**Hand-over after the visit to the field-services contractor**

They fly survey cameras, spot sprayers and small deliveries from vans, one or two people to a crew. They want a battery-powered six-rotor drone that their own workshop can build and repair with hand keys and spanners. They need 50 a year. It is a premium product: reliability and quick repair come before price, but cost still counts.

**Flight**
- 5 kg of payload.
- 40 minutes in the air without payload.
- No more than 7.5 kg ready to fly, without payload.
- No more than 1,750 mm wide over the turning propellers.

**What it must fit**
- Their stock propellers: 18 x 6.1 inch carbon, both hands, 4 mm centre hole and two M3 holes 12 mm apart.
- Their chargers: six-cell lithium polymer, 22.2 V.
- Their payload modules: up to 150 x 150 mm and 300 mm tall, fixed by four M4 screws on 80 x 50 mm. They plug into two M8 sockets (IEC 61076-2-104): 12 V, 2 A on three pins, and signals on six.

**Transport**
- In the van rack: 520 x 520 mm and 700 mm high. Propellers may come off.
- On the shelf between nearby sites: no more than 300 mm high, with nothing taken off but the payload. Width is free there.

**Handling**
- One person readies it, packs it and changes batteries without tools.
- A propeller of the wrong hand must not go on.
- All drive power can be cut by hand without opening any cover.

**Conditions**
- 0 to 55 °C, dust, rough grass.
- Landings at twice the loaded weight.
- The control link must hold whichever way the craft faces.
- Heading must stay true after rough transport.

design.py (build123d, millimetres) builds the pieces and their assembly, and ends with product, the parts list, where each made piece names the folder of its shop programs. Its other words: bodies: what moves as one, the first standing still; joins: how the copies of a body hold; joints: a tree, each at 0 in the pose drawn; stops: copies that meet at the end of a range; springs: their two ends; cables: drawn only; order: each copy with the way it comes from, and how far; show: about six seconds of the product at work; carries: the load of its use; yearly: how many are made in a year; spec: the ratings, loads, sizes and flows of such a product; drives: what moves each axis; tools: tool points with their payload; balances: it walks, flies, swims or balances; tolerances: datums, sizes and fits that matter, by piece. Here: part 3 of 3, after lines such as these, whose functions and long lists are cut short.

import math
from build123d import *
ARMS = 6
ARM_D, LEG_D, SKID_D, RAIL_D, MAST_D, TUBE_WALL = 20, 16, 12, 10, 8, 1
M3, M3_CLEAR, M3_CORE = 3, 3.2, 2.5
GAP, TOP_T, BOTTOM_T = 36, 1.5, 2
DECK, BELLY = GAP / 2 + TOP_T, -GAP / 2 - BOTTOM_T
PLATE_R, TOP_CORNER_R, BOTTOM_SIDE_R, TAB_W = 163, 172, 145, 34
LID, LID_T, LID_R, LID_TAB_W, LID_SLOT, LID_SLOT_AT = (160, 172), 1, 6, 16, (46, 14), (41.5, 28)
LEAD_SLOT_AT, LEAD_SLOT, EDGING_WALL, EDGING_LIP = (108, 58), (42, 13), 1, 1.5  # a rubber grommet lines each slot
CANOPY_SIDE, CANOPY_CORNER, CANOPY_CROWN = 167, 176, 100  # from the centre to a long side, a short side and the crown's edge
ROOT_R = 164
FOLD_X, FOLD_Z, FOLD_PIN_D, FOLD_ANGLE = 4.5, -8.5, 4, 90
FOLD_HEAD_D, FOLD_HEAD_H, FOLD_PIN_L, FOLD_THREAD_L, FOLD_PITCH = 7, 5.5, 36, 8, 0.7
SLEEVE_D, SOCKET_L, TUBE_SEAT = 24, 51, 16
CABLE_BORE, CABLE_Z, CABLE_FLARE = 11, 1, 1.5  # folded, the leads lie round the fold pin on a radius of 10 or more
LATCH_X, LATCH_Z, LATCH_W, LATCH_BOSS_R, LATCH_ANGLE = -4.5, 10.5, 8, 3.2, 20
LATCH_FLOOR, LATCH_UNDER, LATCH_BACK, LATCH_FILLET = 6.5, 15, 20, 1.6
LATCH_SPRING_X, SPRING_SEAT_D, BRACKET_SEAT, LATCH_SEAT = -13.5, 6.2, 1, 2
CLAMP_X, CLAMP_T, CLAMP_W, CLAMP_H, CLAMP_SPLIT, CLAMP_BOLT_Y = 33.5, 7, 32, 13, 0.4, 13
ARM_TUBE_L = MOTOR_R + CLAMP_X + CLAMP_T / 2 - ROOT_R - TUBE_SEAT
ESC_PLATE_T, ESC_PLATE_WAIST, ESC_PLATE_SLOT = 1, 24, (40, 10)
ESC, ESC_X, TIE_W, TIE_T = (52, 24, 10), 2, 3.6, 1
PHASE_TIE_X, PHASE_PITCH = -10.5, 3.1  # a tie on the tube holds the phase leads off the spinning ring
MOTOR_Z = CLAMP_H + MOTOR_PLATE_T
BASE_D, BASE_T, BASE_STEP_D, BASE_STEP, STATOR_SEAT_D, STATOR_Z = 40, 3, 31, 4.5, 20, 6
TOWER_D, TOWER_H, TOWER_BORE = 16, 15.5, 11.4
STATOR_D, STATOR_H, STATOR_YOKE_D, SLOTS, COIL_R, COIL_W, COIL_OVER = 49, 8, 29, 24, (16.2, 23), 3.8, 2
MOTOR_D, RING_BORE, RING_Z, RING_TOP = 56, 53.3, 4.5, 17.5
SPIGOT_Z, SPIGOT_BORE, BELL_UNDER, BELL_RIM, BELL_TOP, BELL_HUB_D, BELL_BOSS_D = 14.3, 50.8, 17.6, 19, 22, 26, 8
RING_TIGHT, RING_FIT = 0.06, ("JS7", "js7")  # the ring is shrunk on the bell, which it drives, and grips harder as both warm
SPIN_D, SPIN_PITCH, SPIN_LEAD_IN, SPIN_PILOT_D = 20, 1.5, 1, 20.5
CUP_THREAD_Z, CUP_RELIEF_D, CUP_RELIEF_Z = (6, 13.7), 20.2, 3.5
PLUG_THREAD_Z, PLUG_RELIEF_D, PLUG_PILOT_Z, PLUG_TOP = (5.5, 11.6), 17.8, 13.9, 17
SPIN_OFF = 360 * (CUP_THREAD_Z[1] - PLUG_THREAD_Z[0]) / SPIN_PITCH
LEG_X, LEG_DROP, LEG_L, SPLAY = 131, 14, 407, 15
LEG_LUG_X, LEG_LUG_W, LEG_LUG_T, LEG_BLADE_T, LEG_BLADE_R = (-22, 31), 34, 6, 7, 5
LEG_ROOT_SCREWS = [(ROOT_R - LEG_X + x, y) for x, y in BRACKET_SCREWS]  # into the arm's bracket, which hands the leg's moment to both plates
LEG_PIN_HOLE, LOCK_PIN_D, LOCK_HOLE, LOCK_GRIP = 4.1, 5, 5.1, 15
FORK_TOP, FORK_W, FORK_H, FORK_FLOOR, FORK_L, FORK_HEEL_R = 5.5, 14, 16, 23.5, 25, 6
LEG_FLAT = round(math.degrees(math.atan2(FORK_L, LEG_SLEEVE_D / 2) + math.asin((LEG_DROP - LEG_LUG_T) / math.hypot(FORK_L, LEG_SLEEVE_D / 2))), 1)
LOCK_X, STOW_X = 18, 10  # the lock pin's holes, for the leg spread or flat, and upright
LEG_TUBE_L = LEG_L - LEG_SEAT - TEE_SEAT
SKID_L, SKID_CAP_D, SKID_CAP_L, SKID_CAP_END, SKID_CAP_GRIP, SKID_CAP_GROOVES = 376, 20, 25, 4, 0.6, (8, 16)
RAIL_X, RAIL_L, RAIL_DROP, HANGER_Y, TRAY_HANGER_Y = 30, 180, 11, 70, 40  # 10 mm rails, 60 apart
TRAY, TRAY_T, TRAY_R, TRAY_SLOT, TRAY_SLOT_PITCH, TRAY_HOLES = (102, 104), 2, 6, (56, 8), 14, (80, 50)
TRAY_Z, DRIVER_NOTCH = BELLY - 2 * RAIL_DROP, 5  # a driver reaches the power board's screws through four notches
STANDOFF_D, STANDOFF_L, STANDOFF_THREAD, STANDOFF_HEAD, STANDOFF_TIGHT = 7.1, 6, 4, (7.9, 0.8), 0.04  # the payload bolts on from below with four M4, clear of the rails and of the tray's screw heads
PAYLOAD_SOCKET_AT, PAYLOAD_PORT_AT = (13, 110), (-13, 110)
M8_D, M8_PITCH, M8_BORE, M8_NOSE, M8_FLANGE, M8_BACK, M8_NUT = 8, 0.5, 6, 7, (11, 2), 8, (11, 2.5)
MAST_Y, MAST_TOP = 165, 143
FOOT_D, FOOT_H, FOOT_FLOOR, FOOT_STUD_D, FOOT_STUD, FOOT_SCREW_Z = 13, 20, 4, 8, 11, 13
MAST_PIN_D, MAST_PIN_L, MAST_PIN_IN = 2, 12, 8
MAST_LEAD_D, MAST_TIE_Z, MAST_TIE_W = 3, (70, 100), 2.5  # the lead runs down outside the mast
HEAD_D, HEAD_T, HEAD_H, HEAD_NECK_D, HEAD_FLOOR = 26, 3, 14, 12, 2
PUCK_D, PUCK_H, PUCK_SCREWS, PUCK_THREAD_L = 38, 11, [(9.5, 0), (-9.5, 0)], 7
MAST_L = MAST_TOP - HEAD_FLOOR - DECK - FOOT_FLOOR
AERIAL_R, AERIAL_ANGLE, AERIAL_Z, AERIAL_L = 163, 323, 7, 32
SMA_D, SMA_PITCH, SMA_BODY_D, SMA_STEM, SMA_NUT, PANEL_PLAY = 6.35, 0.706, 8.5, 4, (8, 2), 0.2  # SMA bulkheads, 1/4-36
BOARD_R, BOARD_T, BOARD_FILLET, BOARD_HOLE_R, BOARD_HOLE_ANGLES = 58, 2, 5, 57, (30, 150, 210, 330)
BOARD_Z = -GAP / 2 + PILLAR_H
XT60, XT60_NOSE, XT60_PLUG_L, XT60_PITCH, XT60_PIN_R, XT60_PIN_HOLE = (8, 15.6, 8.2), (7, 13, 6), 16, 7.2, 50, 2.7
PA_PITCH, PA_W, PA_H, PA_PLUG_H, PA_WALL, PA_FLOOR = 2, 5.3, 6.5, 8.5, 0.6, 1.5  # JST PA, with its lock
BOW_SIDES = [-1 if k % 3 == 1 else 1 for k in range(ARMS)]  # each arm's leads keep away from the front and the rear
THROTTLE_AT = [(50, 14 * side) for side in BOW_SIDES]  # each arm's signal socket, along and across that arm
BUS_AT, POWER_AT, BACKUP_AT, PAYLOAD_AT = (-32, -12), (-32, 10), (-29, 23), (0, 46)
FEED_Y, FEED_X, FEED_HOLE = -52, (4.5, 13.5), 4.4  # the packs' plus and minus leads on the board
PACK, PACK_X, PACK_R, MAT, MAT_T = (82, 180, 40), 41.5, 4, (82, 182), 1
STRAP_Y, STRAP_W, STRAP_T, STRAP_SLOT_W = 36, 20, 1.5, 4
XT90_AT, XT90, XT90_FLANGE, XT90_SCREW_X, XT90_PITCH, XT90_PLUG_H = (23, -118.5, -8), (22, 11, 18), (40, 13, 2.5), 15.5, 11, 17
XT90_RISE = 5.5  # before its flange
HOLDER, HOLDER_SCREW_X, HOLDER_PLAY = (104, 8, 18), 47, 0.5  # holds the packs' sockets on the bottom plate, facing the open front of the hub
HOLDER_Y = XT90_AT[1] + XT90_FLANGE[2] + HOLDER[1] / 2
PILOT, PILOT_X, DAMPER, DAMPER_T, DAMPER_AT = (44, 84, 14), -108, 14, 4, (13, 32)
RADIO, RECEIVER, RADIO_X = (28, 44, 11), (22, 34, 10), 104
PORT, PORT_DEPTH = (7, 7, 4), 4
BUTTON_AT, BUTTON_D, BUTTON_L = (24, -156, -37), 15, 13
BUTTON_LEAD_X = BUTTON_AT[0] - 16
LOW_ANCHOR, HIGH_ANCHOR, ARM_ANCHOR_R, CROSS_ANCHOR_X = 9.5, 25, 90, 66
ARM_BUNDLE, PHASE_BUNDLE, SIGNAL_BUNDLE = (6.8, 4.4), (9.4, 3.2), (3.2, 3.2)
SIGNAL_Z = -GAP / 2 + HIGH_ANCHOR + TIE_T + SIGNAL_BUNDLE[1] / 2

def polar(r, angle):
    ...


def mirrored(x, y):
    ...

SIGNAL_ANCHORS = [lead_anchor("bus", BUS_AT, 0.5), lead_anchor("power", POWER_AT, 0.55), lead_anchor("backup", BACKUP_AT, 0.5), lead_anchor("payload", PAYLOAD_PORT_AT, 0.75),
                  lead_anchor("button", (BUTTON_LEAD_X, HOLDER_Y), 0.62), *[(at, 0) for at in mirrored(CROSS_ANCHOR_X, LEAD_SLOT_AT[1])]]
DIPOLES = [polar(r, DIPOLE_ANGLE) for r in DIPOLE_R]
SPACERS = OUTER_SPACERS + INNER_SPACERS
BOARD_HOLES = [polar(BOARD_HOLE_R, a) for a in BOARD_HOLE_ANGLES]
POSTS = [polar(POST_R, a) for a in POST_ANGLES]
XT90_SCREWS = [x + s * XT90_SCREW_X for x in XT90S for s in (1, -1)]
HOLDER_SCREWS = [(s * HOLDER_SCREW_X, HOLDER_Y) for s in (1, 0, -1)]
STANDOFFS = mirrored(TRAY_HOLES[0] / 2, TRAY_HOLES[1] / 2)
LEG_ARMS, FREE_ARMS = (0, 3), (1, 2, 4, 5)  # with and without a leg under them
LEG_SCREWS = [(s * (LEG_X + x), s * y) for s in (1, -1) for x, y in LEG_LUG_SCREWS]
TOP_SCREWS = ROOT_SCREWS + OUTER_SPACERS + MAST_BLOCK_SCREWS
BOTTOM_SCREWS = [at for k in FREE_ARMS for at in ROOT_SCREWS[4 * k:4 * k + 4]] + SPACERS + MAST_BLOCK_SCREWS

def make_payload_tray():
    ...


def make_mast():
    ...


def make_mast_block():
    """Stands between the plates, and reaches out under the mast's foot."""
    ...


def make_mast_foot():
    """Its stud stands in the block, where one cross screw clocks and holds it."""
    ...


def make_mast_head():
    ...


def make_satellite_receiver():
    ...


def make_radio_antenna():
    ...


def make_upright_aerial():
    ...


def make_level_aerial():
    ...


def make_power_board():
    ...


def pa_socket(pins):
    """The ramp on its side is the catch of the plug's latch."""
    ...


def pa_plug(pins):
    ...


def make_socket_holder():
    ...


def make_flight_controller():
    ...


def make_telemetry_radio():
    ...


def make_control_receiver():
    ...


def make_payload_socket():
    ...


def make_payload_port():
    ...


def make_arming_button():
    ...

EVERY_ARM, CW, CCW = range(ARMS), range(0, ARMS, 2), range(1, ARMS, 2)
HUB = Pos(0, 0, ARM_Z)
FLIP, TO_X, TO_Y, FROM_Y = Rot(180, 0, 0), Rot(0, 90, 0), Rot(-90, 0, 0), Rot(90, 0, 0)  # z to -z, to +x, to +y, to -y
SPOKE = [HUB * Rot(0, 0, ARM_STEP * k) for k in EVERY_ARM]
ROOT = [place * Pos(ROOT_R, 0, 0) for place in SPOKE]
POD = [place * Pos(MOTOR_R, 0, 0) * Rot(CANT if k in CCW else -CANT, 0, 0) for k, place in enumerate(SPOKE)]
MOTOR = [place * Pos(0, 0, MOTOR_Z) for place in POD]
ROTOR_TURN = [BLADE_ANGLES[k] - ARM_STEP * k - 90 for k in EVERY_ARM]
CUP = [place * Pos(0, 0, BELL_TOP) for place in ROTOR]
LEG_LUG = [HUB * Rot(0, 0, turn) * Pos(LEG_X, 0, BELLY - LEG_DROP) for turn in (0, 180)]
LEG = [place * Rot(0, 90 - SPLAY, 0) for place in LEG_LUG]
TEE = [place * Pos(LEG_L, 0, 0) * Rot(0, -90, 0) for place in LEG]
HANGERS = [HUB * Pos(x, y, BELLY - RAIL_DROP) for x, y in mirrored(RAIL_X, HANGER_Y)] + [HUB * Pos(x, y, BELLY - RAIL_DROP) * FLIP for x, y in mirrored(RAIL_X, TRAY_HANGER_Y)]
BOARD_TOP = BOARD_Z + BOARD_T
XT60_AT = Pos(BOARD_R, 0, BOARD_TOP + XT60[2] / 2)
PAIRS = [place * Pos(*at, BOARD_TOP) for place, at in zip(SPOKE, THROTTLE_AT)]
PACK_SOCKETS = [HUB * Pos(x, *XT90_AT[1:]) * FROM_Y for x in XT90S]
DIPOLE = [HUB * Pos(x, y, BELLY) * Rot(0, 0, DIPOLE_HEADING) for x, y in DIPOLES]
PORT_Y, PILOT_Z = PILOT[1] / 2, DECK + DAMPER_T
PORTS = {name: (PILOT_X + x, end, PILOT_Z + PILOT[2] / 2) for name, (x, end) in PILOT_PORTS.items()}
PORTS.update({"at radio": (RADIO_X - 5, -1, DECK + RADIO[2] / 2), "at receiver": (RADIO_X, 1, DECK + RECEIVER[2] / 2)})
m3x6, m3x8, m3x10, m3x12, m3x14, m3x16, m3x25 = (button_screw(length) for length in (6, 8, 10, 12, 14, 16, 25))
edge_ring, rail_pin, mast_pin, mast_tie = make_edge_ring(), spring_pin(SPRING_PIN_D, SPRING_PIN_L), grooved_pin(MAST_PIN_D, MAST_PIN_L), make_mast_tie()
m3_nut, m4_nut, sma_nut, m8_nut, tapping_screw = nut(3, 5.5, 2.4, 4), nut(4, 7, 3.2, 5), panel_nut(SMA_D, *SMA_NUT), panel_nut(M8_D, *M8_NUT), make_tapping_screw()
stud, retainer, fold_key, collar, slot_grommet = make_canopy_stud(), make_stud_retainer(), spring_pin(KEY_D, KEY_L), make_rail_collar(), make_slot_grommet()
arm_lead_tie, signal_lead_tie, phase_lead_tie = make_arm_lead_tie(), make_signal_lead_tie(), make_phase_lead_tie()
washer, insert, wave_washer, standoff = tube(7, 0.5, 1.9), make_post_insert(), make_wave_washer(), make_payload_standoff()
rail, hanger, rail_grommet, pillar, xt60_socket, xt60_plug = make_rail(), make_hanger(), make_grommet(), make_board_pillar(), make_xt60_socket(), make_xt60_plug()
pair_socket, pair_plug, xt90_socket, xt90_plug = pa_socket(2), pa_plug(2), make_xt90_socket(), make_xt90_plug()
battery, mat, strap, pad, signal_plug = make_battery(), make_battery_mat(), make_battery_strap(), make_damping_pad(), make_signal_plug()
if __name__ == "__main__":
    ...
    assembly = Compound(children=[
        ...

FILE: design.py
        HUB * Pos(0, 0, TRAY_Z - TRAY_T) * make_payload_tray(),  # Payload tray-1
        HUB * Pos(*PAYLOAD_SOCKET_AT, BELLY) * make_payload_socket(),  # Payload socket-1
        HUB * Pos(*PAYLOAD_PORT_AT, BELLY) * make_payload_port(),  # Payload port-1
        *[HUB * Pos(x, y, -GAP / 2) * m8_nut for x, y in (PAYLOAD_SOCKET_AT, PAYLOAD_PORT_AT)],  # Payload socket nut
        *[HUB * Pos(x, y, TRAY_Z) * standoff for x, y in STANDOFFS],  # Payload standoff
        *[HUB * Pos(x, y, GAP / 2) * slot_grommet for x, y in mirrored(*LEAD_SLOT_AT)],  # Slot grommet
        *[place * Pos(ARM_ANCHOR_R, 0, -GAP / 2) * arm_lead_tie for place in SPOKE],  # Arm lead tie
        *[HUB * Pos(*at, -GAP / 2) * Rot(0, 0, heading) * signal_lead_tie for at, heading in SIGNAL_ANCHORS],  # Signal lead tie
        HUB * Pos(0, MAST_Y, DECK) * make_mast_foot(),  # Mast foot-1
        HUB * Pos(0, TOP_CORNER_R, FOOT_SCREW_Z) * TO_Y * m3x10,  # Mast screw-1
        *[HUB * Pos(-MAST_PIN_L / 2, MAST_Y, DECK + FOOT_FLOOR + z) * TO_X * mast_pin for z in (MAST_PIN_IN, MAST_L - MAST_PIN_IN)],  # Mast pin
        *[HUB * Pos(0, MAST_Y, z) * mast_tie for z in MAST_TIE_Z],  # Mast tie
        *[HUB * Pos(x, MAST_Y + y, MAST_TOP - HEAD_T) * FLIP * m3x8 for x, y in PUCK_SCREWS],  # Receiver screw
        HUB * make_mast_block(),  # Mast block-1
        HUB * Pos(0, MAST_Y, DECK + FOOT_FLOOR) * make_mast(),  # Mast-1
        HUB * Pos(0, MAST_Y, MAST_TOP) * make_mast_head(),  # Mast head-1
        HUB * Pos(0, MAST_Y, MAST_TOP) * make_satellite_receiver(),  # Satellite receiver-1
        HUB * Rot(0, 0, AERIAL_ANGLE) * Pos(AERIAL_R, 0, 0) * make_radio_antenna(),  # Radio antenna-1
        DIPOLE[0] * make_upright_aerial(),  # Upright aerial-1
        DIPOLE[1] * make_level_aerial(),  # Level aerial-1
        *[place * sma_nut for place in (HUB * Pos(*polar(AERIAL_R, AERIAL_ANGLE), DECK), *[at * Pos(0, 0, BOTTOM_T) for at in DIPOLE])],  # Aerial nut
        HUB * Pos(0, 0, BOARD_Z) * make_power_board(),  # Power board-1
        *[HUB * Pos(x, y, -GAP / 2) * pillar for x, y in BOARD_HOLES],  # Board pillar
        *[HUB * Pos(x, y, BELLY) * FLIP * m3x16 for x, y in BOARD_HOLES],  # Board screw
        *[HUB * Pos(x, y, BOARD_TOP) * m3_nut for x, y in BOARD_HOLES],  # Board nut
        *[place * XT60_AT * xt60_socket for place in SPOKE],  # Arm power socket
        *[place * XT60_AT * xt60_plug for place in SPOKE],  # Arm power plug
        *[place * pair_socket for place in PAIRS],  # Two-way socket
        *[place * pair_plug for place in PAIRS],  # Two-way plug
        HUB * Pos(*BACKUP_AT, BOARD_TOP) * pa_socket(3),  # Three-way socket-1
        HUB * Pos(*BACKUP_AT, BOARD_TOP) * pa_plug(3),  # Three-way plug-1
        HUB * Pos(*PAYLOAD_AT, BOARD_TOP) * pa_socket(4),  # Four-way socket-1
        HUB * Pos(*PAYLOAD_AT, BOARD_TOP) * pa_plug(4),  # Four-way plug-1
        HUB * Pos(*POWER_AT, BOARD_TOP) * pa_socket(6),  # Six-way socket-1
        HUB * Pos(*POWER_AT, BOARD_TOP) * pa_plug(6),  # Six-way plug-1
        HUB * Pos(*BUS_AT, BOARD_TOP) * pa_socket(8),  # Eight-way socket-1
        HUB * Pos(*BUS_AT, BOARD_TOP) * pa_plug(8),  # Eight-way plug-1
        HUB * Pos(0, HOLDER_Y, -GAP / 2) * make_socket_holder(),  # Socket holder-1
        *[HUB * Pos(x, y, BELLY) * FLIP * tapping_screw for x, y in HOLDER_SCREWS],  # Holder screw
        *[place * xt90_socket for place in PACK_SOCKETS],  # Battery socket
        *[HUB * Pos(x, *XT90_AT[1:]) * FROM_Y * m3x16 for x in XT90_SCREWS],  # Socket screw
        *[HUB * Pos(x, HOLDER_Y + HOLDER[1] / 2, XT90_AT[2]) * TO_Y * Rot(0, 0, 90) * m3_nut for x in XT90_SCREWS],  # Socket nut
        *[place * Pos(0, 0, XT90_RISE) * xt90_plug for place in PACK_SOCKETS],  # Battery plug
        *[HUB * Pos(x, 0, DECK + LID_T) * mat for x in (PACK_X, -PACK_X)],  # Battery mat
        *[HUB * Pos(x, 0, DECK + LID_T + MAT_T) * battery for x in (PACK_X, -PACK_X)],  # Battery
        *[HUB * Pos(0, y, GAP / 2) * strap for y in (STRAP_Y, -STRAP_Y)],  # Battery strap
        *[HUB * Pos(PILOT_X + x, y, DECK) * pad for x, y in mirrored(*DAMPER_AT)],  # Damping pad
        HUB * Pos(PILOT_X, 0, PILOT_Z) * make_flight_controller(),  # Flight controller-1
        HUB * Pos(RADIO_X, RADIO[1] / 2 - PORT_Y, DECK) * make_telemetry_radio(),  # Telemetry radio-1
        HUB * Pos(RADIO_X, PORT_Y - RECEIVER[1] / 2, DECK) * make_control_receiver(),  # Control receiver-1
        *[HUB * Pos(x, end * (PORT_Y - PORT_DEPTH + PORT[1] / 2), z) * signal_plug for x, end, z in PORTS.values()],  # Signal plug
        HUB * Pos(*BUTTON_AT) * FROM_Y * make_arming_button(),  # Arming button-1
    ])


# ================================================================ product
def point(place, x=0.0, y=0.0, z=0.0):
    return [round(v, 4) for v in (place * Pos(x, y, z)).position]


def way(place, x=0.0, y=0.0, z=0.0):
    return [round(v, 6) for v in (place * Pos(x, y, z)).position - place.position]


def copies(piece, count, first=0):
    return [f"{piece}-{first + n + 1}" for n in range(count)]


def of(k, piece, count=1):
    """The copies of a piece that belong to arm or leg k."""
    return copies(piece, count, k * count)


def handed(k, piece):
    return [f"{piece} {'CW' if k in CW else 'CCW'}-{k // 2 + 1}"]


def put(names, direction=None, travel=30):
    return {"put": names} if direction is None else {"put": names, "from": list(direction), "travel": travel}


def group(name, *steps):
    return {"group": name, "steps": list(steps)}


def made(name, material, finish, folder=None, **more):
    return {name: {"folder": folder or name.lower().replace(" ", "_"), "material": material, "finish": finish, **more}}


def bought(names, what, **more):
    return {name: {"bought": what, **more} for name in names.split(", ")}


def carbon_tube(name, d, length):
    """Stock tube, bought cut to length; its cross holes are drilled in a jig."""
    return bought(name, f"roll-wrapped carbon-fibre tube {d} x {d - 2 * TUBE_WALL}, {length:g} long", material="carbon fibre", finish=CARBON,
                  grams=round(math.pi * (d - TUBE_WALL) * TUBE_WALL * length * CARBON_DENSITY / 1000, 1))

def thread(d, pitch, start, end, male=False):
    return {"male": male, "d": d, "pitch": pitch, "from": list(start), "to": list(end)}


ALLOY, STRONG_ALLOY = "aluminium 6061-T6", "aluminium 7075-T6"
PLATE = STRONG_ALLOY
CARBON, ANODISED, NYLON, BLACK_STEEL = "#1d1d1f plastic", "#161618 anodised aluminium", "#1a1a1a plastic", "blackened steel"
CARBON_DENSITY = 1.55
CUP_THREAD = [thread(SPIN_D, SPIN_PITCH, *[(0, 0, z) for z in CUP_THREAD_Z[::-1]])]
PLUG_THREAD = [thread(SPIN_D, SPIN_PITCH, *[(0, 0, z) for z in PLUG_THREAD_Z], male=True)]
M8_THREAD = [thread(M8_D, M8_PITCH, (0, 0, M8_BACK), (0, 0, 0), male=True)]
DIPOLE_THREAD = [thread(SMA_D, SMA_PITCH, (0, 0, BOTTOM_T + SMA_STEM), (0, 0, 0), male=True)]

MOTOR_KIT = "frameless outrunner motor 49 x 8: wound stator of 24 slots and 22 magnets in their cage, 340 rpm/V, 22.2 V 35 A"

PIECES = {
    **made("Top plate", PLATE, ANODISED), **made("Bottom plate", PLATE, ANODISED), **made("Motor plate", PLATE, ANODISED),
    **made("Hatch lid", ALLOY, ANODISED), **made("Payload tray", ALLOY, ANODISED), **made("Controller plate", ALLOY, ANODISED),
    **carbon_tube("Arm tube", ARM_D, ARM_TUBE_L), **carbon_tube("Leg tube", LEG_D, LEG_TUBE_L), **carbon_tube("Skid tube", SKID_D, SKID_L),
    **carbon_tube("Rail", RAIL_D, RAIL_L), **carbon_tube("Mast", MAST_D, MAST_L),
    **made("Canopy", "ABS", "#36363b plastic"), **made("Canopy post", "PA12", NYLON), **made("Hanger", "PA12", NYLON), **made("Socket holder", "PA12", NYLON), **made("Tee", ALLOY, ANODISED),
    **made("Spacer", ALLOY, ANODISED), **made("Root bracket", ALLOY, ANODISED), **made("Arm socket", ALLOY, ANODISED), **made("Latch", STRONG_ALLOY, ANODISED),
    **made("Pod clamp", ALLOY, ANODISED), **made("Leg lug", STRONG_ALLOY, ANODISED), **made("Leg socket", STRONG_ALLOY, ANODISED),
    **made("Latch spring", "stainless steel 304", "stainless steel"),
    **made("Fold pin", "stainless steel 303", "stainless steel", threads=[thread(FOLD_PIN_D, FOLD_PITCH, (0, 0, -FOLD_PIN_L), (0, 0, FOLD_THREAD_L - FOLD_PIN_L), male=True)]),
    **made("Motor base", ALLOY, ANODISED), **made("Bell", STRONG_ALLOY, ANODISED), **made("Flux ring", "mild steel S235", "black paint"),
    **made("Motor shaft", "stainless steel 420", "stainless steel"),
    **made("Release cup CW", ALLOY, ANODISED, threads=CUP_THREAD), **made("Release cup CCW", ALLOY, "anodised aluminium", threads=CUP_THREAD),
    **made("Release plug CW", ALLOY, ANODISED, threads=PLUG_THREAD), **made("Release plug CCW", ALLOY, "anodised aluminium", threads=PLUG_THREAD),
    **made("Propeller cap CW", ALLOY, ANODISED, "propeller_cap"), **made("Propeller cap CCW", ALLOY, "anodised aluminium", "propeller_cap"),
    **made("Front skid cap", "rubber EPDM", "#e63a22 rubber", "skid_cap"), **made("Rear skid cap", "rubber EPDM", "#2c2c2c rubber", "skid_cap"),
    **made("Mast foot", ALLOY, ANODISED), **made("Mast head", ALLOY, ANODISED), **made("Mast block", ALLOY, ANODISED),
    **made("Power board", "FR4", "green plastic"), **made("Board pillar", "acetal (POM)", NYLON), **made("Rail collar", "acetal (POM)", NYLON),
    **made("Battery mat", "rubber", "black rubber"), **made("Damping pad", "foam", "grey foam"),
    **bought("Top screw, Bottom screw, Lug screw, Lid screw", "ISO7380 M3x8", finish=BLACK_STEEL), **bought("Motor screw, Shaft screw, Cup screw", "ISO7380 M3x6", finish=BLACK_STEEL),
    **bought("Propeller screw", "ISO7380 M3x12", finish=BLACK_STEEL), **bought("Board screw, Socket screw", "ISO7380 M3x16", finish=BLACK_STEEL),
    **bought("Leg root screw", "ISO7380 M3x14", finish=BLACK_STEEL), **bought("Tee screw", "ISO7380 M3x25", finish=BLACK_STEEL),
    **bought("Arm clamp screw, Leg clamp screw", "ISO4762 M3x10", finish=BLACK_STEEL), **bought("Mast screw", "ISO7380 M3x10", finish=BLACK_STEEL),
    **bought("Pod bolt", "ISO4762 M3x35", finish=BLACK_STEEL), **bought("Leg bolt", "ISO4762 M4x20", finish=BLACK_STEEL),
    **bought("Pod nut, Tee nut, Board nut, Socket nut", "ISO10511 M3", finish=BLACK_STEEL), **bought("Leg nut, Fold nut", "ISO10511 M4"),
    **bought("Hanger screw, Tray screw, Holder screw", "TAPPING 2.9x9.5"), **bought("Shaft washer", "ISO7089 M3"),
    **bought("Receiver screw", "button head screw ISO 7380 M3 x 8, non-magnetic A4", material="stainless steel 316", finish="stainless steel", grams=0.6,
             threads=[thread(M3, 0.5, (0, 0, 0), (0, 0, -8), male=True)]),
    **bought("Canopy stud", "push-to-lock quarter-turn stud 5 x 14, with a wing head", material="steel", finish=BLACK_STEEL, grams=4),
    **bought("Post insert", "knurled heat-set insert 9 x 9, the sprung receptacle of a 5 mm quarter-turn stud", material="spring steel", finish="zinc steel", grams=1.8),
    **bought("Stud retainer", "push-on retaining washer 5 x 9", material="spring steel", finish="stainless steel", grams=0.2),
    **bought("Latch pin", "ISO2338 3x28"), **bought("Tube pin, Pod pin", "ISO2338 3x6"),
    **bought("Friction washer", "thrust washer 4.3 x 9 x 0.8, phosphor bronze", material="phosphor bronze", finish="bronze", grams=0.35),
    **bought("Payload standoff", "self-clinching standoff SO M4 x 6, with a hexagon head", material="steel", finish="zinc steel", grams=1.5,
             threads=[thread(STANDOFF_THREAD, 0.7, (0, 0, -STANDOFF_L), (0, 0, 0))]),
    **bought("Disc spring", "stack of 3 x 3 disc springs DIN 2093 10 x 4.2 x 0.6, 6.15 free, 1.5 kN at 5.6", material="spring steel", finish=BLACK_STEEL, grams=2.7),
    **bought("Wave washer", "three-turn crest-to-crest wave washer 6.2 x 8.2, 2.5 waves of 1 x 0.17 strip, 1.8 free, 12 N at 0.8", material="spring steel", finish="stainless steel", grams=0.1),
    **bought("Fold key", "spring pin ISO 8752 2 x 12", material="spring steel", finish=BLACK_STEEL, grams=0.2),
    **bought("Mast pin", "grooved pin ISO 8740 2 x 12, non-magnetic A4", material="stainless steel 316", finish="stainless steel", grams=0.3),
    **bought("Lock pin", "ball-lock pin 5 x 15, on a lanyard", material="stainless steel", finish=BLACK_STEEL, grams=6),
    **bought("Rail pin, Skid pin", "spring pin ISO 8752 2.5 x 16", material="spring steel", finish=BLACK_STEEL, grams=0.4),
    **bought("Bearing outer ring, Bearing inner ring", "BEARING 686"),
    **bought("Stator", MOTOR_KIT, material="copper", finish="copper", grams=82),
    **bought("Magnets", MOTOR_KIT, material="neodymium", finish="nickel", grams=15),
    **bought("Propeller CW", "carbon propeller 18 x 6.1 inch, clockwise", material="carbon fibre", finish="#333336 plastic", grams=32),
    **bought("Propeller CCW", "carbon propeller 18 x 6.1 inch, anticlockwise", material="carbon fibre", finish="#333336 plastic", grams=32),
    **bought("Speed controller", "sensorless brushless speed controller 22.2 V 40 A, in shrink sleeve, with bullet sockets", finish=NYLON, grams=36),
    **bought("Cable tie", "cable tie 3.6 x 150", material="PA6", finish=NYLON, grams=0.5, flexible=True),
    **bought("Grommet", "rubber grommet 9.5 x 13 x 7", material="rubber", finish="black rubber", grams=0.9),
    **bought("Slot grommet", "oblong rubber grommet for a 42 x 13 slot in 1.5 sheet", material="rubber", finish="black rubber", grams=0.9),
    **bought("Arm lead tie, Phase lead tie", "push-mount cable tie 2.5 x 100 on a 9.5 stand-off, for a 4 mm hole", material="PA6", finish=NYLON, grams=0.4),
    **bought("Signal lead tie", "push-mount cable tie 2.5 x 100 on a 25 stand-off, for a 4 mm hole", material="PA6", finish=NYLON, grams=0.5),
    **bought("Mast tie", "cable tie 2.5 x 100", material="PA6", finish=NYLON, grams=0.2, flexible=True),
    **bought("Edge ring", "rubber cable bush 16.5 x 18 x 6, with a lip", material="rubber", finish="black rubber", grams=0.5),
    **bought("Battery", "high-energy lithium polymer battery pack 6S 22.2 V 12.5 Ah 9C, with protection board, 150 A fuse and thermistor", finish="#24324a plastic", grams=1240),
    **bought("Battery strap", "hook-and-loop strap 20 x 500", material="fabric", finish="#b0281e fabric", grams=9, flexible=True),
    **bought("Battery socket", "XT90E panel socket, 90 A, 180 A peak", finish=NYLON, grams=10), **bought("Battery plug", "XT90-S anti-spark plug, 90 A, 180 A peak", finish=NYLON, grams=9),
    **bought("Arm power socket", "XT60PW-F board socket, 45 A", finish="yellow plastic", grams=4), **bought("Arm power plug", "XT60 plug, 45 A", finish="yellow plastic", grams=4),
    **{f"{word}-way {part}": {"bought": f"JST PA locking {part}, {pins} ways", "material": "PA6", "finish": "white plastic", "grams": 0.1 * pins}
       for word, pins in (("Two", 2), ("Three", 3), ("Four", 4), ("Six", 6), ("Eight", 8)) for part in ("socket", "plug")},
    **bought("Signal plug", "JST GH locking plug", finish="white plastic", grams=0.3),
    **bought("Payload socket", "M8 panel socket, 3 pins, 4 A", finish="nickel", grams=5, threads=M8_THREAD),
    **bought("Payload port", "M8 panel socket, 6 pins, 1.5 A", finish="nickel", grams=5, threads=M8_THREAD),
    **bought("Payload socket nut", "panel nut M8 x 0.5", material="brass", finish="nickel", grams=1.1, threads=[thread(M8_D, M8_PITCH, (0, 0, 0), (0, 0, M8_NUT[1]))]),
    **bought("Flight controller", "flight controller 5 V 2.5 W with gyroscopes, accelerometers and barometer", finish="#8c8f94 plastic", grams=60),
    **bought("Telemetry radio", "telemetry radio 865 MHz, 5 V 2 W", finish="#2a3f70 plastic", grams=22), **bought("Control receiver", "control receiver 2.4 GHz with two aerial leads, 5 V 0.4 W", finish=NYLON, grams=11),
    **bought("Satellite receiver", "satellite receiver with compass, 5 V 0.5 W", finish="#2c2c30 plastic", grams=20,
             threads=[thread(M3, 0.5, (x, y, 0), (x, y, PUCK_THREAD_L)) for x, y in PUCK_SCREWS]),
    **bought("Radio antenna", "stub antenna 865 MHz on an angled SMA bulkhead", finish=NYLON, grams=8,
             threads=[thread(SMA_D, SMA_PITCH, (0, 0, DECK + SMA_STEM), (0, 0, GAP / 2), male=True)]),
    **bought("Upright aerial", "dipole antenna 2.4 GHz on a straight SMA bulkhead", finish=NYLON, grams=7, threads=DIPOLE_THREAD),
    **bought("Level aerial", "dipole antenna 2.4 GHz on an angled SMA bulkhead", finish=NYLON, grams=8, threads=DIPOLE_THREAD),
    **bought("Aerial nut", "SMA bulkhead nut 1/4-36", material="brass", finish="brass", grams=0.4, threads=[thread(SMA_D, SMA_PITCH, (0, 0, 0), (0, 0, SMA_NUT[1]))]),
    **bought("Arming button", "arming button with buzzer, 5 V, on its lead", finish=NYLON, grams=4),
}

LEGS, LEG_RANGE = range(2), [SPLAY - LEG_FLAT, SPLAY]
BODIES = {"hub": ["Bottom plate-1"]}
JOINS, JOINTS, STOPS, SPRINGS, DRIVES = [], [], [], [], []
ARM_PIECES = {"Arm socket": 1, "Friction washer": 2, "Arm clamp screw": 2, "Tube pin": 1, "Arm tube": 1, "Edge ring": 1, "Pod clamp": 4, "Pod pin": 1, "Motor plate": 1, "Controller plate": 1, "Pod bolt": 4, "Pod nut": 4,
              "Speed controller": 1, "Cable tie": 1, "Phase lead tie": 1, "Motor base": 1, "Motor screw": 4, "Stator": 1, "Bearing outer ring": 2}
ROTOR_PIECES = {"Bell": 1, "Flux ring": 1, "Magnets": 1, "Motor shaft": 1, "Wave washer": 1, "Bearing inner ring": 2, "Shaft washer": 1, "Shaft screw": 1, "Cup screw": 4}
LEG_PIECES = {"Leg socket": 1, "Leg bolt": 1, "Leg nut": 1, "Leg clamp screw": 2, "Leg tube": 1, "Tee": 1, "Tee screw": 1, "Tee nut": 1, "Skid tube": 1, "Skid pin": 1, "Front skid cap": 1, "Rear skid cap": 1}
# The craft packs two ways. Narrow: it is tipped on each skid in turn and the other leg pinned upright; it then stands on skids 262 apart,
# and all six arms hang clear of them and of the floor. Flat: the arms stay spread, and the legs fold up under the side arms.
LEGS_UPRIGHT = {f"leg {k + 1}": SPLAY for k in LEGS}

for k in EVERY_ARM:
    n = k + 1
    BODIES[f"arm {n}"] = [copy for piece, count in ARM_PIECES.items() for copy in of(k, piece, count)]
    BODIES[f"latch {n}"] = of(k, "Latch")
    BODIES[f"rotor {n}"] = [copy for piece, count in ROTOR_PIECES.items() for copy in of(k, piece, count)] + handed(k, "Release cup")
    (cup_copy,), (plug_copy,), hand = handed(k, "Release cup"), handed(k, "Release plug"), 1 if k in CCW else -1
    BODIES[f"propeller {n}"] = [plug_copy] + handed(k, "Propeller") + handed(k, "Propeller cap") + of(k, "Propeller screw", 2)
    JOINS += [[f"{a}-{n}", f"{b}-{n}", how] for a, b, how in (
        ("Fold key", "Fold pin", "press"), ("Phase lead tie", "Arm tube", "snap"), ("Latch pin", "Root bracket", "press"), ("Arm tube", "Arm socket", "clamp"), ("Tube pin", "Arm socket", "press"),
        ("Speed controller", "Controller plate", "glue"), ("Cable tie", "Speed controller", "tie"), ("Stator", "Motor base", "glue"), ("Flux ring", "Bell", "press"),
        ("Magnets", "Flux ring", "glue"), ("Motor shaft", "Bell", "press"), ("Arm power plug", "Arm power socket", "press"), ("Edge ring", "Arm tube", "press"))]
    JOINS += [[copy, f"Arm socket-{n}", "glue"] for copy in of(k, "Friction washer", 2)]
    JOINS += [[f"Pod pin-{n}", of(k, "Pod clamp", 4)[0 if k in CCW else 2], "press"]]
    # Thread-locker on the screws that turn with the rotor
    JOINS += [[screw, piece, "glue"] for name, count, piece in (("Shaft screw", 1, f"Motor shaft-{n}"), ("Cup screw", 4, f"Bell-{n}"), ("Propeller screw", 2, plug_copy)) for screw in of(k, name, count)]
    JOINS += [[copy, f"Arm tube-{n}", "clamp"] for copy in of(k, "Pod clamp", 4)]
    JOINS += [[copy, f"Motor base-{n}", "press"] for copy in of(k, "Bearing outer ring", 2)]
    JOINS += [[f"Arm power socket-{n}", "Power board-1", "solder"]]
    JOINTS += [
        {"name": f"latch {n}", "type": "hinge", "on": "hub", "moves": f"latch {n}", "at": point(ROOT[k], LATCH_X, 0, LATCH_Z), "axis": way(ROOT[k], y=-1), "range": [0, LATCH_ANGLE]},
        {"name": f"fold {n}", "type": "hinge", "on": "hub", "moves": f"arm {n}", "at": point(ROOT[k], FOLD_X, 0, FOLD_Z), "axis": way(ROOT[k], y=1), "range": [0, FOLD_ANGLE],
         "after": {f"latch {n}": LATCH_ANGLE, f"rotor {n}": -ROTOR_TURN[k] % 180, **LEGS_UPRIGHT}, "lifted": True, "holds_by": [f"Latch-{n}", f"Arm socket-{n}"]},
        {"name": f"rotor {n}", "type": "hinge", "on": f"arm {n}", "moves": f"rotor {n}", "at": point(MOTOR[k], z=TOWER_H / 2), "axis": way(MOTOR[k], z=1)},
        {"name": f"release {n}", "type": "screw", "on": f"rotor {n}", "moves": f"propeller {n}", "at": point(CUP[k], z=CUP_THREAD_Z[1]), "axis": way(CUP[k], z=1),
         "pitch": hand * SPIN_PITCH, "range": sorted([0, hand * SPIN_OFF]), "comes_out": True, "holds_by": [plug_copy, cup_copy]}]
    STOPS += [{"joint": f"release {n}", "at": 0, "between": [plug_copy, cup_copy]}]
    STOPS += [{"joint": f"fold {n}", "at": at, "between": [f"Arm socket-{n}", f"Root bracket-{n}"]} for at in (0, FOLD_ANGLE)]
    STOPS += [{"joint": f"latch {n}", "at": 0, "between": [f"Latch-{n}", f"Arm socket-{n}"]}, {"joint": f"latch {n}", "at": LATCH_ANGLE, "between": [f"Latch-{n}", f"Root bracket-{n}"]}]
    SPRINGS += [{"copy": f"Latch spring-{n}", "from": ["hub", point(ROOT[k], LATCH_SPRING_X, 0, LATCH_FLOOR - BRACKET_SEAT)],
                 "to": [f"latch {n}", point(ROOT[k], LATCH_SPRING_X, 0, LATCH_UNDER + LATCH_SEAT)]}]
    # 340 rpm/V is 0.028 N m/A: 21 A for good, 35 A at the peak; 6000 rpm
    DRIVES += [{"joint": f"rotor {n}", "by": [f"Stator-{n}", f"Magnets-{n}"], "rated": 0.59, "peak": 0.98, "speed": 36000, "brake": False}]

for k in LEGS:
    n = k + 1
    BODIES[f"leg {n}"] = [copy for piece, count in LEG_PIECES.items() for copy in of(k, piece, count)]
    BODIES[f"lock pin {n}"] = of(k, "Lock pin")
    JOINS += [[f"{a}-{n}", f"{b}-{n}", how] for a, b, how in (
        ("Leg tube", "Leg socket", "clamp"), ("Leg tube", "Tee", "glue"), ("Skid tube", "Tee", "glue"), ("Skid pin", "Tee", "press"),
        ("Front skid cap", "Skid tube", "press"), ("Rear skid cap", "Skid tube", "press"))]
    JOINTS += [
        {"name": f"lock pin {n}", "type": "slide", "on": "hub", "moves": f"lock pin {n}", "at": point(LEG[k], LOCK_X), "axis": way(LEG[k], y=1), "range": [0, LOCK_GRIP + 6], "loose": True},
        # The lock pin holds it spread, upright or flat; between these the pivot bolt squeezes the fork on the lug
        {"name": f"leg {n}", "type": "hinge", "on": "hub", "moves": f"leg {n}", "at": point(LEG[k]), "axis": way(LEG[k], y=1), "range": LEG_RANGE, "lifted": True,
         "holds_by": [f"Leg socket-{n}", f"Leg lug-{n}"]}]
    STOPS += [{"joint": f"leg {n}", "at": at, "between": [f"Leg socket-{n}", f"Leg lug-{n}"]} for at in LEG_RANGE]

SIGNAL_PLUGS = dict(zip(PORTS, copies("Signal plug", len(PORTS))))
BOARD_SOCKETS = copies("Two-way socket", len(PAIRS)) + ["Three-way socket-1", "Four-way socket-1", "Six-way socket-1", "Eight-way socket-1"]
LEAD_TIES = copies("Arm lead tie", ARMS) + copies("Signal lead tie", len(SIGNAL_ANCHORS))
BOARD_PLUGS = [name.replace("socket", "plug") for name in BOARD_SOCKETS]
JOINS += [[copy, "Canopy-1", "glue"] for copy in copies("Canopy post", 4)] + [[a, b, "press"] for a, b in zip(copies("Post insert", 4), copies("Canopy post", 4))]
JOINS += [[f"Canopy stud-{i + 1}", f"{other}-{i + 1}", how] for i in range(len(POSTS)) for other, how in (("Post insert", "snap"), ("Stud retainer", "press"))]
JOINS += [[f"Grommet-{i + 1}", other, "press"] for i in range(len(HANGERS)) for other in (f"Hanger-{i + 1}", f"Rail-{i % 2 + 1}")]
JOINS += [[f"Rail pin-{i + 1}", f"Rail-{i % 2 + 1}", "press"] for i in range(4)]
JOINS += [[copy, "Power board-1", "solder"] for copy in BOARD_SOCKETS] + [[a, b, "snap"] for a, b in zip(BOARD_PLUGS, BOARD_SOCKETS)]
# The signal plugs' small latches are left out
JOINS += [[copy, {"at radio": "Telemetry radio-1", "at receiver": "Control receiver-1"}.get(port, "Flight controller-1"), "press"] for port, copy in SIGNAL_PLUGS.items()]
# Pads, mats, radios and speed controllers are stuck with double-sided tape
JOINS += [[copy, other, "glue"] for copy in copies("Damping pad", 4) for other in ("Top plate-1", "Flight controller-1")]
JOINS += [[copy, "Hatch lid-1", "glue"] for copy in copies("Battery mat", 2)] + [[copy, "Top plate-1", "glue"] for copy in ("Telemetry radio-1", "Control receiver-1")]
JOINS += [[copy, other, "tie"] for copy in copies("Battery strap", 2) for other in copies("Battery", 2)]
JOINS += [[a, b, "press"] for a, b in zip(copies("Battery plug", 2), copies("Battery socket", 2))]
JOINS += [["Mast-1", "Mast foot-1", "glue"], ["Mast-1", "Mast head-1", "glue"], ["Mast pin-1", "Mast foot-1", "press"], ["Mast pin-2", "Mast head-1", "press"]]
JOINS += [[copy, "Mast-1", "tie"] for copy in copies("Mast tie", 2)] + [["Mast screw-1", "Mast foot-1", "glue"]]  # thread-locker
JOINS += [[copy, "Top plate-1", "press"] for copy in copies("Slot grommet", 4)] + [[copy, "Bottom plate-1", "snap"] for copy in LEAD_TIES]
JOINS += [[copy, "Payload tray-1", "press"] for copy in copies("Payload standoff", 4)]


# ---------------------------------------------------------------- cables
INSULATION = {"red": "#c8321e", "black": "#141414", "white": "#e6e6e6"}
BOW, BOW_R, BOW_BEND = 28, (103, 105, 129, 131), 10


def lead(d, colour, radius, *corners):
    """A cable through (body, point) corners, each rounded to the radius, or to its own from a list."""
    radii = radius if isinstance(radius, list) else [radius] * len(corners)
    spots = [Vector(at) for _, at in corners]
    ways = [(b - a).normalized() for a, b in zip(spots, spots[1:])]
    through = [(corners[0][0], spots[0], ways[0])]
    for (body, _), at, before, after, bend in zip(corners[1:], spots[1:], ways, ways[1:], radii):
        run = bend * math.tan(math.radians(before.get_angle(after)) / 2)
        through += [(body, at - before * run, before), (body, at + after * run, after)]
    through.append((corners[-1][0], spots[-1], ways[-1]))
    through = [p for p, q in zip(through, through[1:]) if (p[1] - q[1]).length > 0.3] + through[-1:]
    return {"d": d, "finish": f"{INSULATION[colour]} plastic", "through": [[body, [round(v, 2) for v in at], [round(v, 4) for v in along]] for body, at, along in through]}


def on(body, place, *spots):
    return [(body, point(place, *at)) for at in spots]


def in_hub(d, colour, radius, *spots):
    return lead(d, colour, radius, *on("hub", HUB, *spots))


def arm_lead(k, d, colour, start, y, z, end_y):
    """From the power board to its tie, in a bow that stores twice the 18 mm which the fold draws, freely through bracket, socket and tube, and round the tube's end to the speed controller."""
    arm, low, tip = f"arm {k + 1}", -CLAMP_H - ESC_PLATE_T - ESC[2] + 2.5, ESC_X + ESC[0] / 2
    side, z0, (x0, x1, x2, x3) = BOW_SIDES[k], start[-1][2], BOW_R
    radii = [min(BOW_BEND, 5 * d)] * (len(start) - 1) + [BOW_BEND] * len(BOW_R) + [min((z - low) / 2, 4 * d + 2)] * 5
    bow = [(x0 - side * y, y, z0), (x1 - side * y, y + side * BOW, z), (x2 + side * y, y + side * BOW, z), (x3 + side * y, y, z)]
    return lead(d, colour, radii, *on("hub", SPOKE[k], *start, *bow, (ROOT_R - 4, y, z)),
                *on(arm, ROOT[k], (TUBE_SEAT - 6, y, z)), *on(arm, POD[k], (-CLAMP_X, y, z), (tip + 15 + z, y, z), (tip + 15 + z, end_y, low), (tip, end_y, low)))


def phase_lead(k, i):
    """From the winding through the tie on the tube to the speed controller."""
    x, y, z = PHASE_TIE_X + PHASE_PITCH * (i - 1), ARM_D / 2 + LOW_ANCHOR + TIE_T + PHASE_BUNDLE[1] / 2, -CLAMP_H - ESC_PLATE_T - ESC[2] / 2
    start = (*polar(COIL_R[1] - 0.7, 120 - 9 * i), MOTOR_Z + STATOR_Z - COIL_OVER)
    return lead(3, "black", 9, *on(f"arm {k + 1}", POD[k], start, (x, y, ARM_D / 4), (x, y, z), (x, ESC[1] / 2, z)))


def lanyard(k):
    """Keeps the lock pin on its lug, by an eye under one of the lug's screws."""
    (x, y), neck = LEG_ROOT_SCREWS[-1], Vector(point(LEG_LUG[k].inverse() * LEG[k], LOCK_X, FORK_W / 2 + 3.5, 3.25))
    spots = [(x, y + 2.85, LEG_DROP - LEG_LUG_T - 0.6), (x, y + 22, LEG_DROP - LEG_LUG_T - 0.6), (x, y + 22, neck.Z), (x, neck.Y, neck.Z)]
    return {**lead(0.8, "black", 6, *on("hub", LEG_LUG[k], *spots), *on(f"lock pin {k + 1}", LEG_LUG[k], tuple(neck))), "finish": "black cord"}


def port(name, level=SIGNAL_Z, aside=0.0, out=0.0):
    """Out of a signal plug and down through a grommet of the top plate to the level at which the cable runs."""
    x, end, z = PORTS[name]
    return [(x + aside, end * y, height) for y, height in ((PORT_Y - PORT_DEPTH + PORT[1], z), (LEAD_SLOT_AT[1] + out, z), (LEAD_SLOT_AT[1] + out, level))]


def aerial_lead(side, at):
    x, y, z = RADIO_X + side * PORT[0], LEAD_SLOT_AT[1] + side * LEAD_SLOT[1] / 4, PORTS["at receiver"][2]
    return in_hub(1.4, "black", 6, (x, PORT_Y, z), (x, y, z), (x, y, SIGNAL_Z), (*at, -SIGNAL_Z / 2), (*at, SMA_STEM - GAP / 2))


# Supply rails
#    5 V A  power board F1 and U1, 3 A: flight controller, and through it the radios, the satellite receiver and the arming button
#    5 V B  power board F2 and U2, 2 A: the flight controller's backup input, by the three-way lead
#   12 V    power board F3 and U3, 2 A: payload socket, by the four-way lead; the payload's trigger and serial line come from the flight controller to the payload port
# Radios: the telemetry radio has a coaxial lead to its antenna, and the control receiver one to each of its two aerials.
# Every signal plug locks, every lead through the top plate has a grommet, and a tie stands between each plug and what could pull on it.
# Motors 1 to 6: each its 40 A speed controller by three 16 AWG phase leads; that has two 14 AWG leads from an XT60 socket behind its own 40 A fuse
# (F11 to F16), and a throttle pair. Minus lies on the XT60's cut side.
# From their tie to the tube each arm's leads lie in one braided sleeve, which keeps them in the middle of the fold and pushes them back into the bow.
# The sleeve, and the bullet plugs at the speed controller, which pass bracket and socket, are left out; a signal lead or coaxial lead is drawn as one cable
# No brakes, encoders or fans: the controllers let the rotors run down freely, and read their angle from the induced voltage.
# Sensors: current and voltage from the power board by the six-way lead; position and heading from the mast; the rest lie in the flight controller.
# Stop: the arming button or the control link takes all six throttle signals off the eight-way lead. The packs' plugs cut all power: they stand in the open
# front of the hub, below the rotors, go in last and pull out with the canopy shut. One of their sockets lies turned over, so that plus is inboard on both.
CABLES = []
PLUG_TOP_Z = BOARD_TOP + PA_PLUG_H
for k in EVERY_ARM:
    plug_end, level, (along, across) = BOARD_R + XT60_PLUG_L, BOARD_TOP + XT60[2] / 2, THROTTLE_AT[k]
    CABLES += [arm_lead(k, 3.2, colour, [(plug_end, s * XT60_PITCH / 2, level), (plug_end + 3, s * XT60_PITCH / 2, level), (ARM_ANCHOR_R - 5, s * 1.7, level)], s * 1.7, CABLE_Z + 0.3, s * 2.2)
               for s, colour in ((1, "red"), (-1, "black"))]
    CABLES += [arm_lead(k, 1.6, "black", [(along, across, PLUG_TOP_Z), (along, across, PLUG_TOP_Z + 8), (plug_end - 4, 0, PLUG_TOP_Z + 8), (ARM_ANCHOR_R - 6, 0, level + 1.8)], 0, CABLE_Z + 2.1, 8)]
    CABLES += [phase_lead(k, i) for i in range(3)]
for s in (1, -1):
    for i, colour in enumerate(("red", "black")):
        x, z, d, loop_r = s * (XT90_AT[0] + (i - 0.5) * XT90_PITCH), XT90_AT[2], 5.5, 19
        mouth = XT90_AT[1] - XT90_RISE
        back, cup, low = mouth - XT90_PLUG_H, mouth + XT90[2], BOARD_TOP + d / 2
        CABLES += [in_hub(d, colour, loop_r, (x, -PACK[1] / 2, z + 2 * loop_r), (x, back - loop_r - 1, z + 2 * loop_r), (x, back - loop_r - 1, z), (x, back, z)),
                   in_hub(d, colour, 3 * d, (x, cup, z), (x, cup + 14, z), (s * FEED_X[i], FEED_Y - 14, low), (s * FEED_X[i], FEED_Y, low))]
MAST_LEAD_Y, PILOT_LEVEL, M8_TOP = MAST_Y - (MAST_D + MAST_LEAD_D) / 2, PORTS["satellite"][2], BELLY + M8_BACK
CABLES += [
    *[in_hub(d, colour, 3.1 * d, *port(name), (*at, SIGNAL_Z), (*at, PLUG_TOP_Z))
      for name, d, colour, at in (("bus", 3, "white", BUS_AT), ("power", 3, "red", POWER_AT), ("backup", 2.5, "red", BACKUP_AT))],
    *[in_hub(1.2, colour, 6, *port("receiver", SIGNAL_Z + step / 2, step, out), *port("at receiver", SIGNAL_Z + step / 2, -step, out)[::-1])
      for colour, step, out in (("black", -1.4, -0.4), ("red", 0, 0.8), ("white", 1.4, -0.4))],
    in_hub(2.5, "black", 7.6, *port("radio"), *port("at radio")[::-1]),
    *[aerial_lead(side, at) for side, at in zip((-1, 1), DIPOLES)],
    in_hub(MAST_LEAD_D, "black", 9.5, port("satellite", 0)[0], (PORTS["satellite"][0], 105, PILOT_LEVEL), (0, MAST_LEAD_Y - 22, 45), (0, MAST_LEAD_Y, 45), (0, MAST_LEAD_Y, MAST_TOP - 36),
           (0, MAST_Y - HEAD_D / 2 - 2, MAST_TOP - 14), (0, MAST_Y - HEAD_D / 2 - 2, MAST_TOP)),
    in_hub(2.5, "black", 8, *port("payload"), (*PAYLOAD_PORT_AT, SIGNAL_Z), (*PAYLOAD_PORT_AT, M8_TOP)),
    in_hub(1.6, "white", 6, *port("button"), (BUTTON_LEAD_X, HOLDER_Y, SIGNAL_Z), (BUTTON_LEAD_X, BUTTON_AT[1], SIGNAL_Z), (BUTTON_LEAD_X, *BUTTON_AT[1:]),
           (BUTTON_AT[0] - BUTTON_D / 2, *BUTTON_AT[1:])),
    in_hub(2.5, "black", 8, (RADIO_X + 8, -PORT_Y, DECK + 6), (RADIO_X + 8, -PORT_Y - 14, DECK + 6), (RADIO_X + 12, -PORT_Y - 36, DECK + 13), (*polar(AERIAL_R, AERIAL_ANGLE), DECK + 13),
           (*polar(AERIAL_R, AERIAL_ANGLE), DECK + SMA_STEM)),
    in_hub(2.4, "red", 7.3, (*PAYLOAD_AT, PLUG_TOP_Z), (*PAYLOAD_AT, PLUG_TOP_Z + 7.5), (*PAYLOAD_SOCKET_AT, PLUG_TOP_Z + 7.5), (*PAYLOAD_SOCKET_AT, M8_TOP)),
    *[lanyard(k) for k in LEGS],
]

# ---------------------------------------------------------------- order of assembly
ABOVE, BELOW, FRONT, REAR = (0, 0, 1), (0, 0, -1), (0, -1, 0), (0, 1, 0)


def motor_steps(k):
    up, down = way(MOTOR[k], z=1), way(MOTOR[k], z=-1)
    outer, inner = of(k, "Bearing outer ring", 2), of(k, "Bearing inner ring", 2)
    return [
        # The motors come assembled; their maker balances each finished bell to G6.3, with putty in its spigot
        group(f"bell {k + 1}", put(of(k, "Bell")), put(of(k, "Motor shaft"), up), put(of(k, "Flux ring"), down), put(of(k, "Magnets"), down)),
        group(f"motor {k + 1}", put(of(k, "Motor base")), put([outer[0], inner[0]], down), put([outer[1], inner[1]], up), put(of(k, "Stator"), up), put(of(k, "Wave washer"), up),
              put([f"@bell {k + 1}"], up),
              put(of(k, "Shaft washer"), down), put(of(k, "Shaft screw"), down), put(of(k, "Motor plate"), down), put(of(k, "Motor screw", 4), down),
              put(handed(k, "Release cup"), up), put(of(k, "Cup screw", 4), up))]


def arm_steps(k):
    up, down, side = way(POD[k], z=1), way(POD[k], z=-1), way(ROOT[k], y=1)
    clamps, washers, back, pin = of(k, "Pod clamp", 4), of(k, "Friction washer", 2), way(ROOT[k], y=-1), of(k, "Pod pin")
    upper_pin, lower_pin = ([put(pin, up)], []) if k in CCW else ([], [put(pin, down)])
    return [
        *motor_steps(k),
        group(f"arm {k + 1}", put(of(k, "Arm tube")), put(of(k, "Arm socket"), way(ROOT[k], x=-1), 45), put(of(k, "Tube pin"), side), put(of(k, "Arm clamp screw", 2), side),
              put(washers[:1], back), put(washers[1:], side), put(of(k, "Edge ring"), way(ROOT[k], x=1)),
              put(clamps[:2], up), *upper_pin, put([f"@motor {k + 1}"], up), put(of(k, "Pod bolt", 4), up, 45), put(clamps[2:], down), *lower_pin, put(of(k, "Controller plate"), down),
              put(of(k, "Pod nut", 4), down), put(of(k, "Speed controller"), down), {"put": of(k, "Cable tie"), "in_place": "tied"}, put(of(k, "Phase lead tie"), side, 10)),
        group(f"pin {k + 1}", put(of(k, "Fold pin")), put(of(k, "Fold key"), way(ROOT[k], x=-1), 15)),
        group(f"root {k + 1}", put(of(k, "Root bracket")), put([f"@arm {k + 1}"], way(ROOT[k], x=1)), put([f"@pin {k + 1}"], side, 45), put(of(k, "Disc spring"), back), put(of(k, "Fold nut"), back),
              put(of(k, "Latch spring"), ABOVE), put(of(k, "Latch"), ABOVE), put(of(k, "Latch pin"), side, 35))]


def root_screws(k):
    return of(LEG_ARMS.index(k), "Leg root screw", 4) if k in LEG_ARMS else of(FREE_ARMS.index(k), "Bottom screw", 4)


def leg_steps(k):
    down, side = way(LEG[k], x=1), way(LEG[k], y=1)
    return [
        group(f"leg {k + 1}", put(of(k, "Tee")), put(of(k, "Skid tube"), FRONT, SKID_L), put(of(k, "Skid pin"), way(TEE[k], x=1)), put(of(k, "Leg tube"), way(LEG[k], x=-1)),
              put(of(k, "Tee screw"), way(TEE[k], y=-1)), put(of(k, "Tee nut"), way(TEE[k], y=1)), put(of(k, "Front skid cap"), FRONT), put(of(k, "Rear skid cap"), REAR),
              put(of(k, "Leg socket"), way(LEG[k], x=-1)), put(of(k, "Leg clamp screw", 2), side)),
        put([f"@leg {k + 1}"], down), put(of(k, "Leg bolt"), side), put(of(k, "Leg nut"), way(LEG[k], y=-1)), put(of(k, "Lock pin"), side)]


def hanger_steps(i):
    return group(f"hanger {i + 1}", put(of(i, "Hanger")), put(of(i, "Grommet"), REAR))


def propeller_steps(k):
    up = way(MOTOR[k], z=1)
    return [group(f"propeller {k + 1}", put(handed(k, "Release plug")), put(handed(k, "Propeller"), up), put(handed(k, "Propeller cap"), up), put(of(k, "Propeller screw", 2), up)),
            put([f"@propeller {k + 1}"], up)]


# All screws in metal that have no lock nut, and the nuts of sockets and aerials, are set in thread-locker. The pod's bolts take 0.5 N m;
# each fold nut is run down until its springs stand 5.6 high.
ORDER = [
    put(["Bottom plate-1"]), put(copies("Leg lug", 2), BELOW), put(copies("Lug screw", len(LEG_SCREWS)), ABOVE),
    put(["Payload socket-1", "Payload port-1", "Upright aerial-1", "Level aerial-1"], BELOW), put(copies("Payload socket nut", 2) + copies("Aerial nut", 2, 1), ABOVE),
    *[hanger_steps(i) for i in range(len(HANGERS))],
    *[group(f"rail {i + 1}", put(of(i, "Rail")),
            *[put([name], side, RAIL_L / 2) for n, side in ((i + 1, REAR), (i + 3, FRONT)) for name in (f"@hanger {n + 4}", f"Rail collar-{n}", f"@hanger {n}")],
            put([f"Rail pin-{i + 1}", f"Rail pin-{i + 3}"], (1, 0, 0))) for i in range(2)],
    put(["@rail 1"], BELOW), put(["@rail 2"], BELOW), put(copies("Hanger screw", 8), ABOVE),
    group("board", put(["Power board-1"]), put(copies("Arm power socket", ARMS) + BOARD_SOCKETS, ABOVE)),
    put(copies("Board screw", 4), BELOW), put(copies("Board pillar", 4), ABOVE), put(["@board"], ABOVE), put(copies("Board nut", 4), ABOVE),
    group("tray", put(["Payload tray-1"]), put(copies("Payload standoff", 4), ABOVE)), put(["@tray"], BELOW), put(copies("Tray screw", 8), BELOW),
    # The packs' sockets are soldered to the board's four leads on the bench, and go on the open bottom plate with it
    group("sockets", put(["Socket holder-1"]), put(copies("Battery socket", 2), ABOVE), put(copies("Socket screw", 4), FRONT), put(copies("Socket nut", 4), REAR)),
    put(["@sockets"], ABOVE), put(copies("Holder screw", len(HOLDER_SCREWS)), BELOW, 12),
    put(copies("Spacer", len(SPACERS)) + ["Mast block-1"], ABOVE), put(copies("Bottom screw", len(BOTTOM_SCREWS))[4 * len(FREE_ARMS):], BELOW, 12),
    put(LEAD_TIES, ABOVE),
    *[step for k in EVERY_ARM for step in (*arm_steps(k), put([f"@root {k + 1}"], ABOVE), put(root_screws(k), BELOW, 14), put(of(k, "Arm power plug"), way(ROOT[k], x=1), 12))],
    put(BOARD_PLUGS, ABOVE),

    group("deck", put(["Top plate-1"]), put(["Radio antenna-1"] + copies("Canopy stud", 4), BELOW), put(["Aerial nut-1"] + copies("Stud retainer", 4) + copies("Slot grommet", 4), ABOVE)),
    put(["@deck"], ABOVE), put(copies("Top screw", len(TOP_SCREWS)), ABOVE), put(["Hatch lid-1"], ABOVE), put(copies("Lid screw", 2), ABOVE),
    *[step for k in LEGS for step in leg_steps(k)],
    group("mast", put(["Mast-1"]), put(["Mast foot-1"], BELOW), put(["Mast head-1"], ABOVE), put(copies("Mast pin", 2), (1, 0, 0)), put(["Satellite receiver-1"], ABOVE),
          put(copies("Receiver screw", 2), BELOW, 10), {"put": copies("Mast tie", 2), "in_place": "tied"}),
    put(["@mast"], ABOVE), put(["Mast screw-1"], REAR),
    put(copies("Damping pad", 4) + copies("Battery mat", 2) + ["Telemetry radio-1", "Control receiver-1"], ABOVE), put(["Flight controller-1"], ABOVE),
    *[put([copy for name, copy in SIGNAL_PLUGS.items() if PORTS[name][1] == end], (0, end, 0), 12) for end in (1, -1)],
    put(["Arming button-1"], FRONT),  # hangs on its own lead
    put(copies("Battery", 2), ABOVE), {"put": copies("Battery strap", 2), "in_place": "tied"},
    group("canopy", put(["Canopy-1"]), put(copies("Canopy post", 4), BELOW, 60), put(copies("Post insert", 4), BELOW)),
    {"put": ["@canopy"], "path": [[0, 0, 62], [0, -2 * CANOPY_CORNER, 0]]},
    *[step for k in EVERY_ARM for step in propeller_steps(k)],
    put(copies("Battery plug", 2), FRONT, 14),
]


def all_arms(joint, value):
    return {f"{joint} {k + 1}": value for k in EVERY_ARM}


def rotors(turns):
    return {f"rotor {k + 1}": 360 * (turns if k in CCW else -turns) for k in EVERY_ARM}


product = {
    "name": "Six-rotor carbon multicopter",
    "yearly": 50,
    "pieces": PIECES,
    "bodies": BODIES,
    "joins": JOINS,
    "joints": JOINTS,
    "stops": STOPS,
    "springs": SPRINGS,
    "drives": DRIVES,
    "tolerances": {name: {"features": [{"at": [round(d / 2, 2), 0, (SPIGOT_Z + RING_TOP) / 2], "size": band}]}
                   for name, d, band in zip(("Flux ring", "Bell"), (RING_BORE, RING_BORE + RING_TIGHT), RING_FIT)},
    "tools": [{"on": "Payload tray-1", "at": point(HUB, z=TRAY_Z - TRAY_T), "payload_kg": 5}],
    "balances": True,
    "cables": CABLES,
    "order": ORDER,
    "show": [{"move": all_arms("latch", LATCH_ANGLE), "seconds": 0.3}, {"move": all_arms("fold", FOLD_ANGLE / 2), "seconds": 1}, {"move": all_arms("fold", 0), "seconds": 1},
             {"move": all_arms("latch", 0), "seconds": 0.3}, {"move": rotors(1), "seconds": 1}, {"move": rotors(7), "seconds": 2.6, "steady": True}],
    "carries": [{"on": ["Payload tray-1"], "newtons": 49}],
    "spec": {"grams": 7000, "volts": 22.2, "watts": 687, "run_hours": 0.67},
}
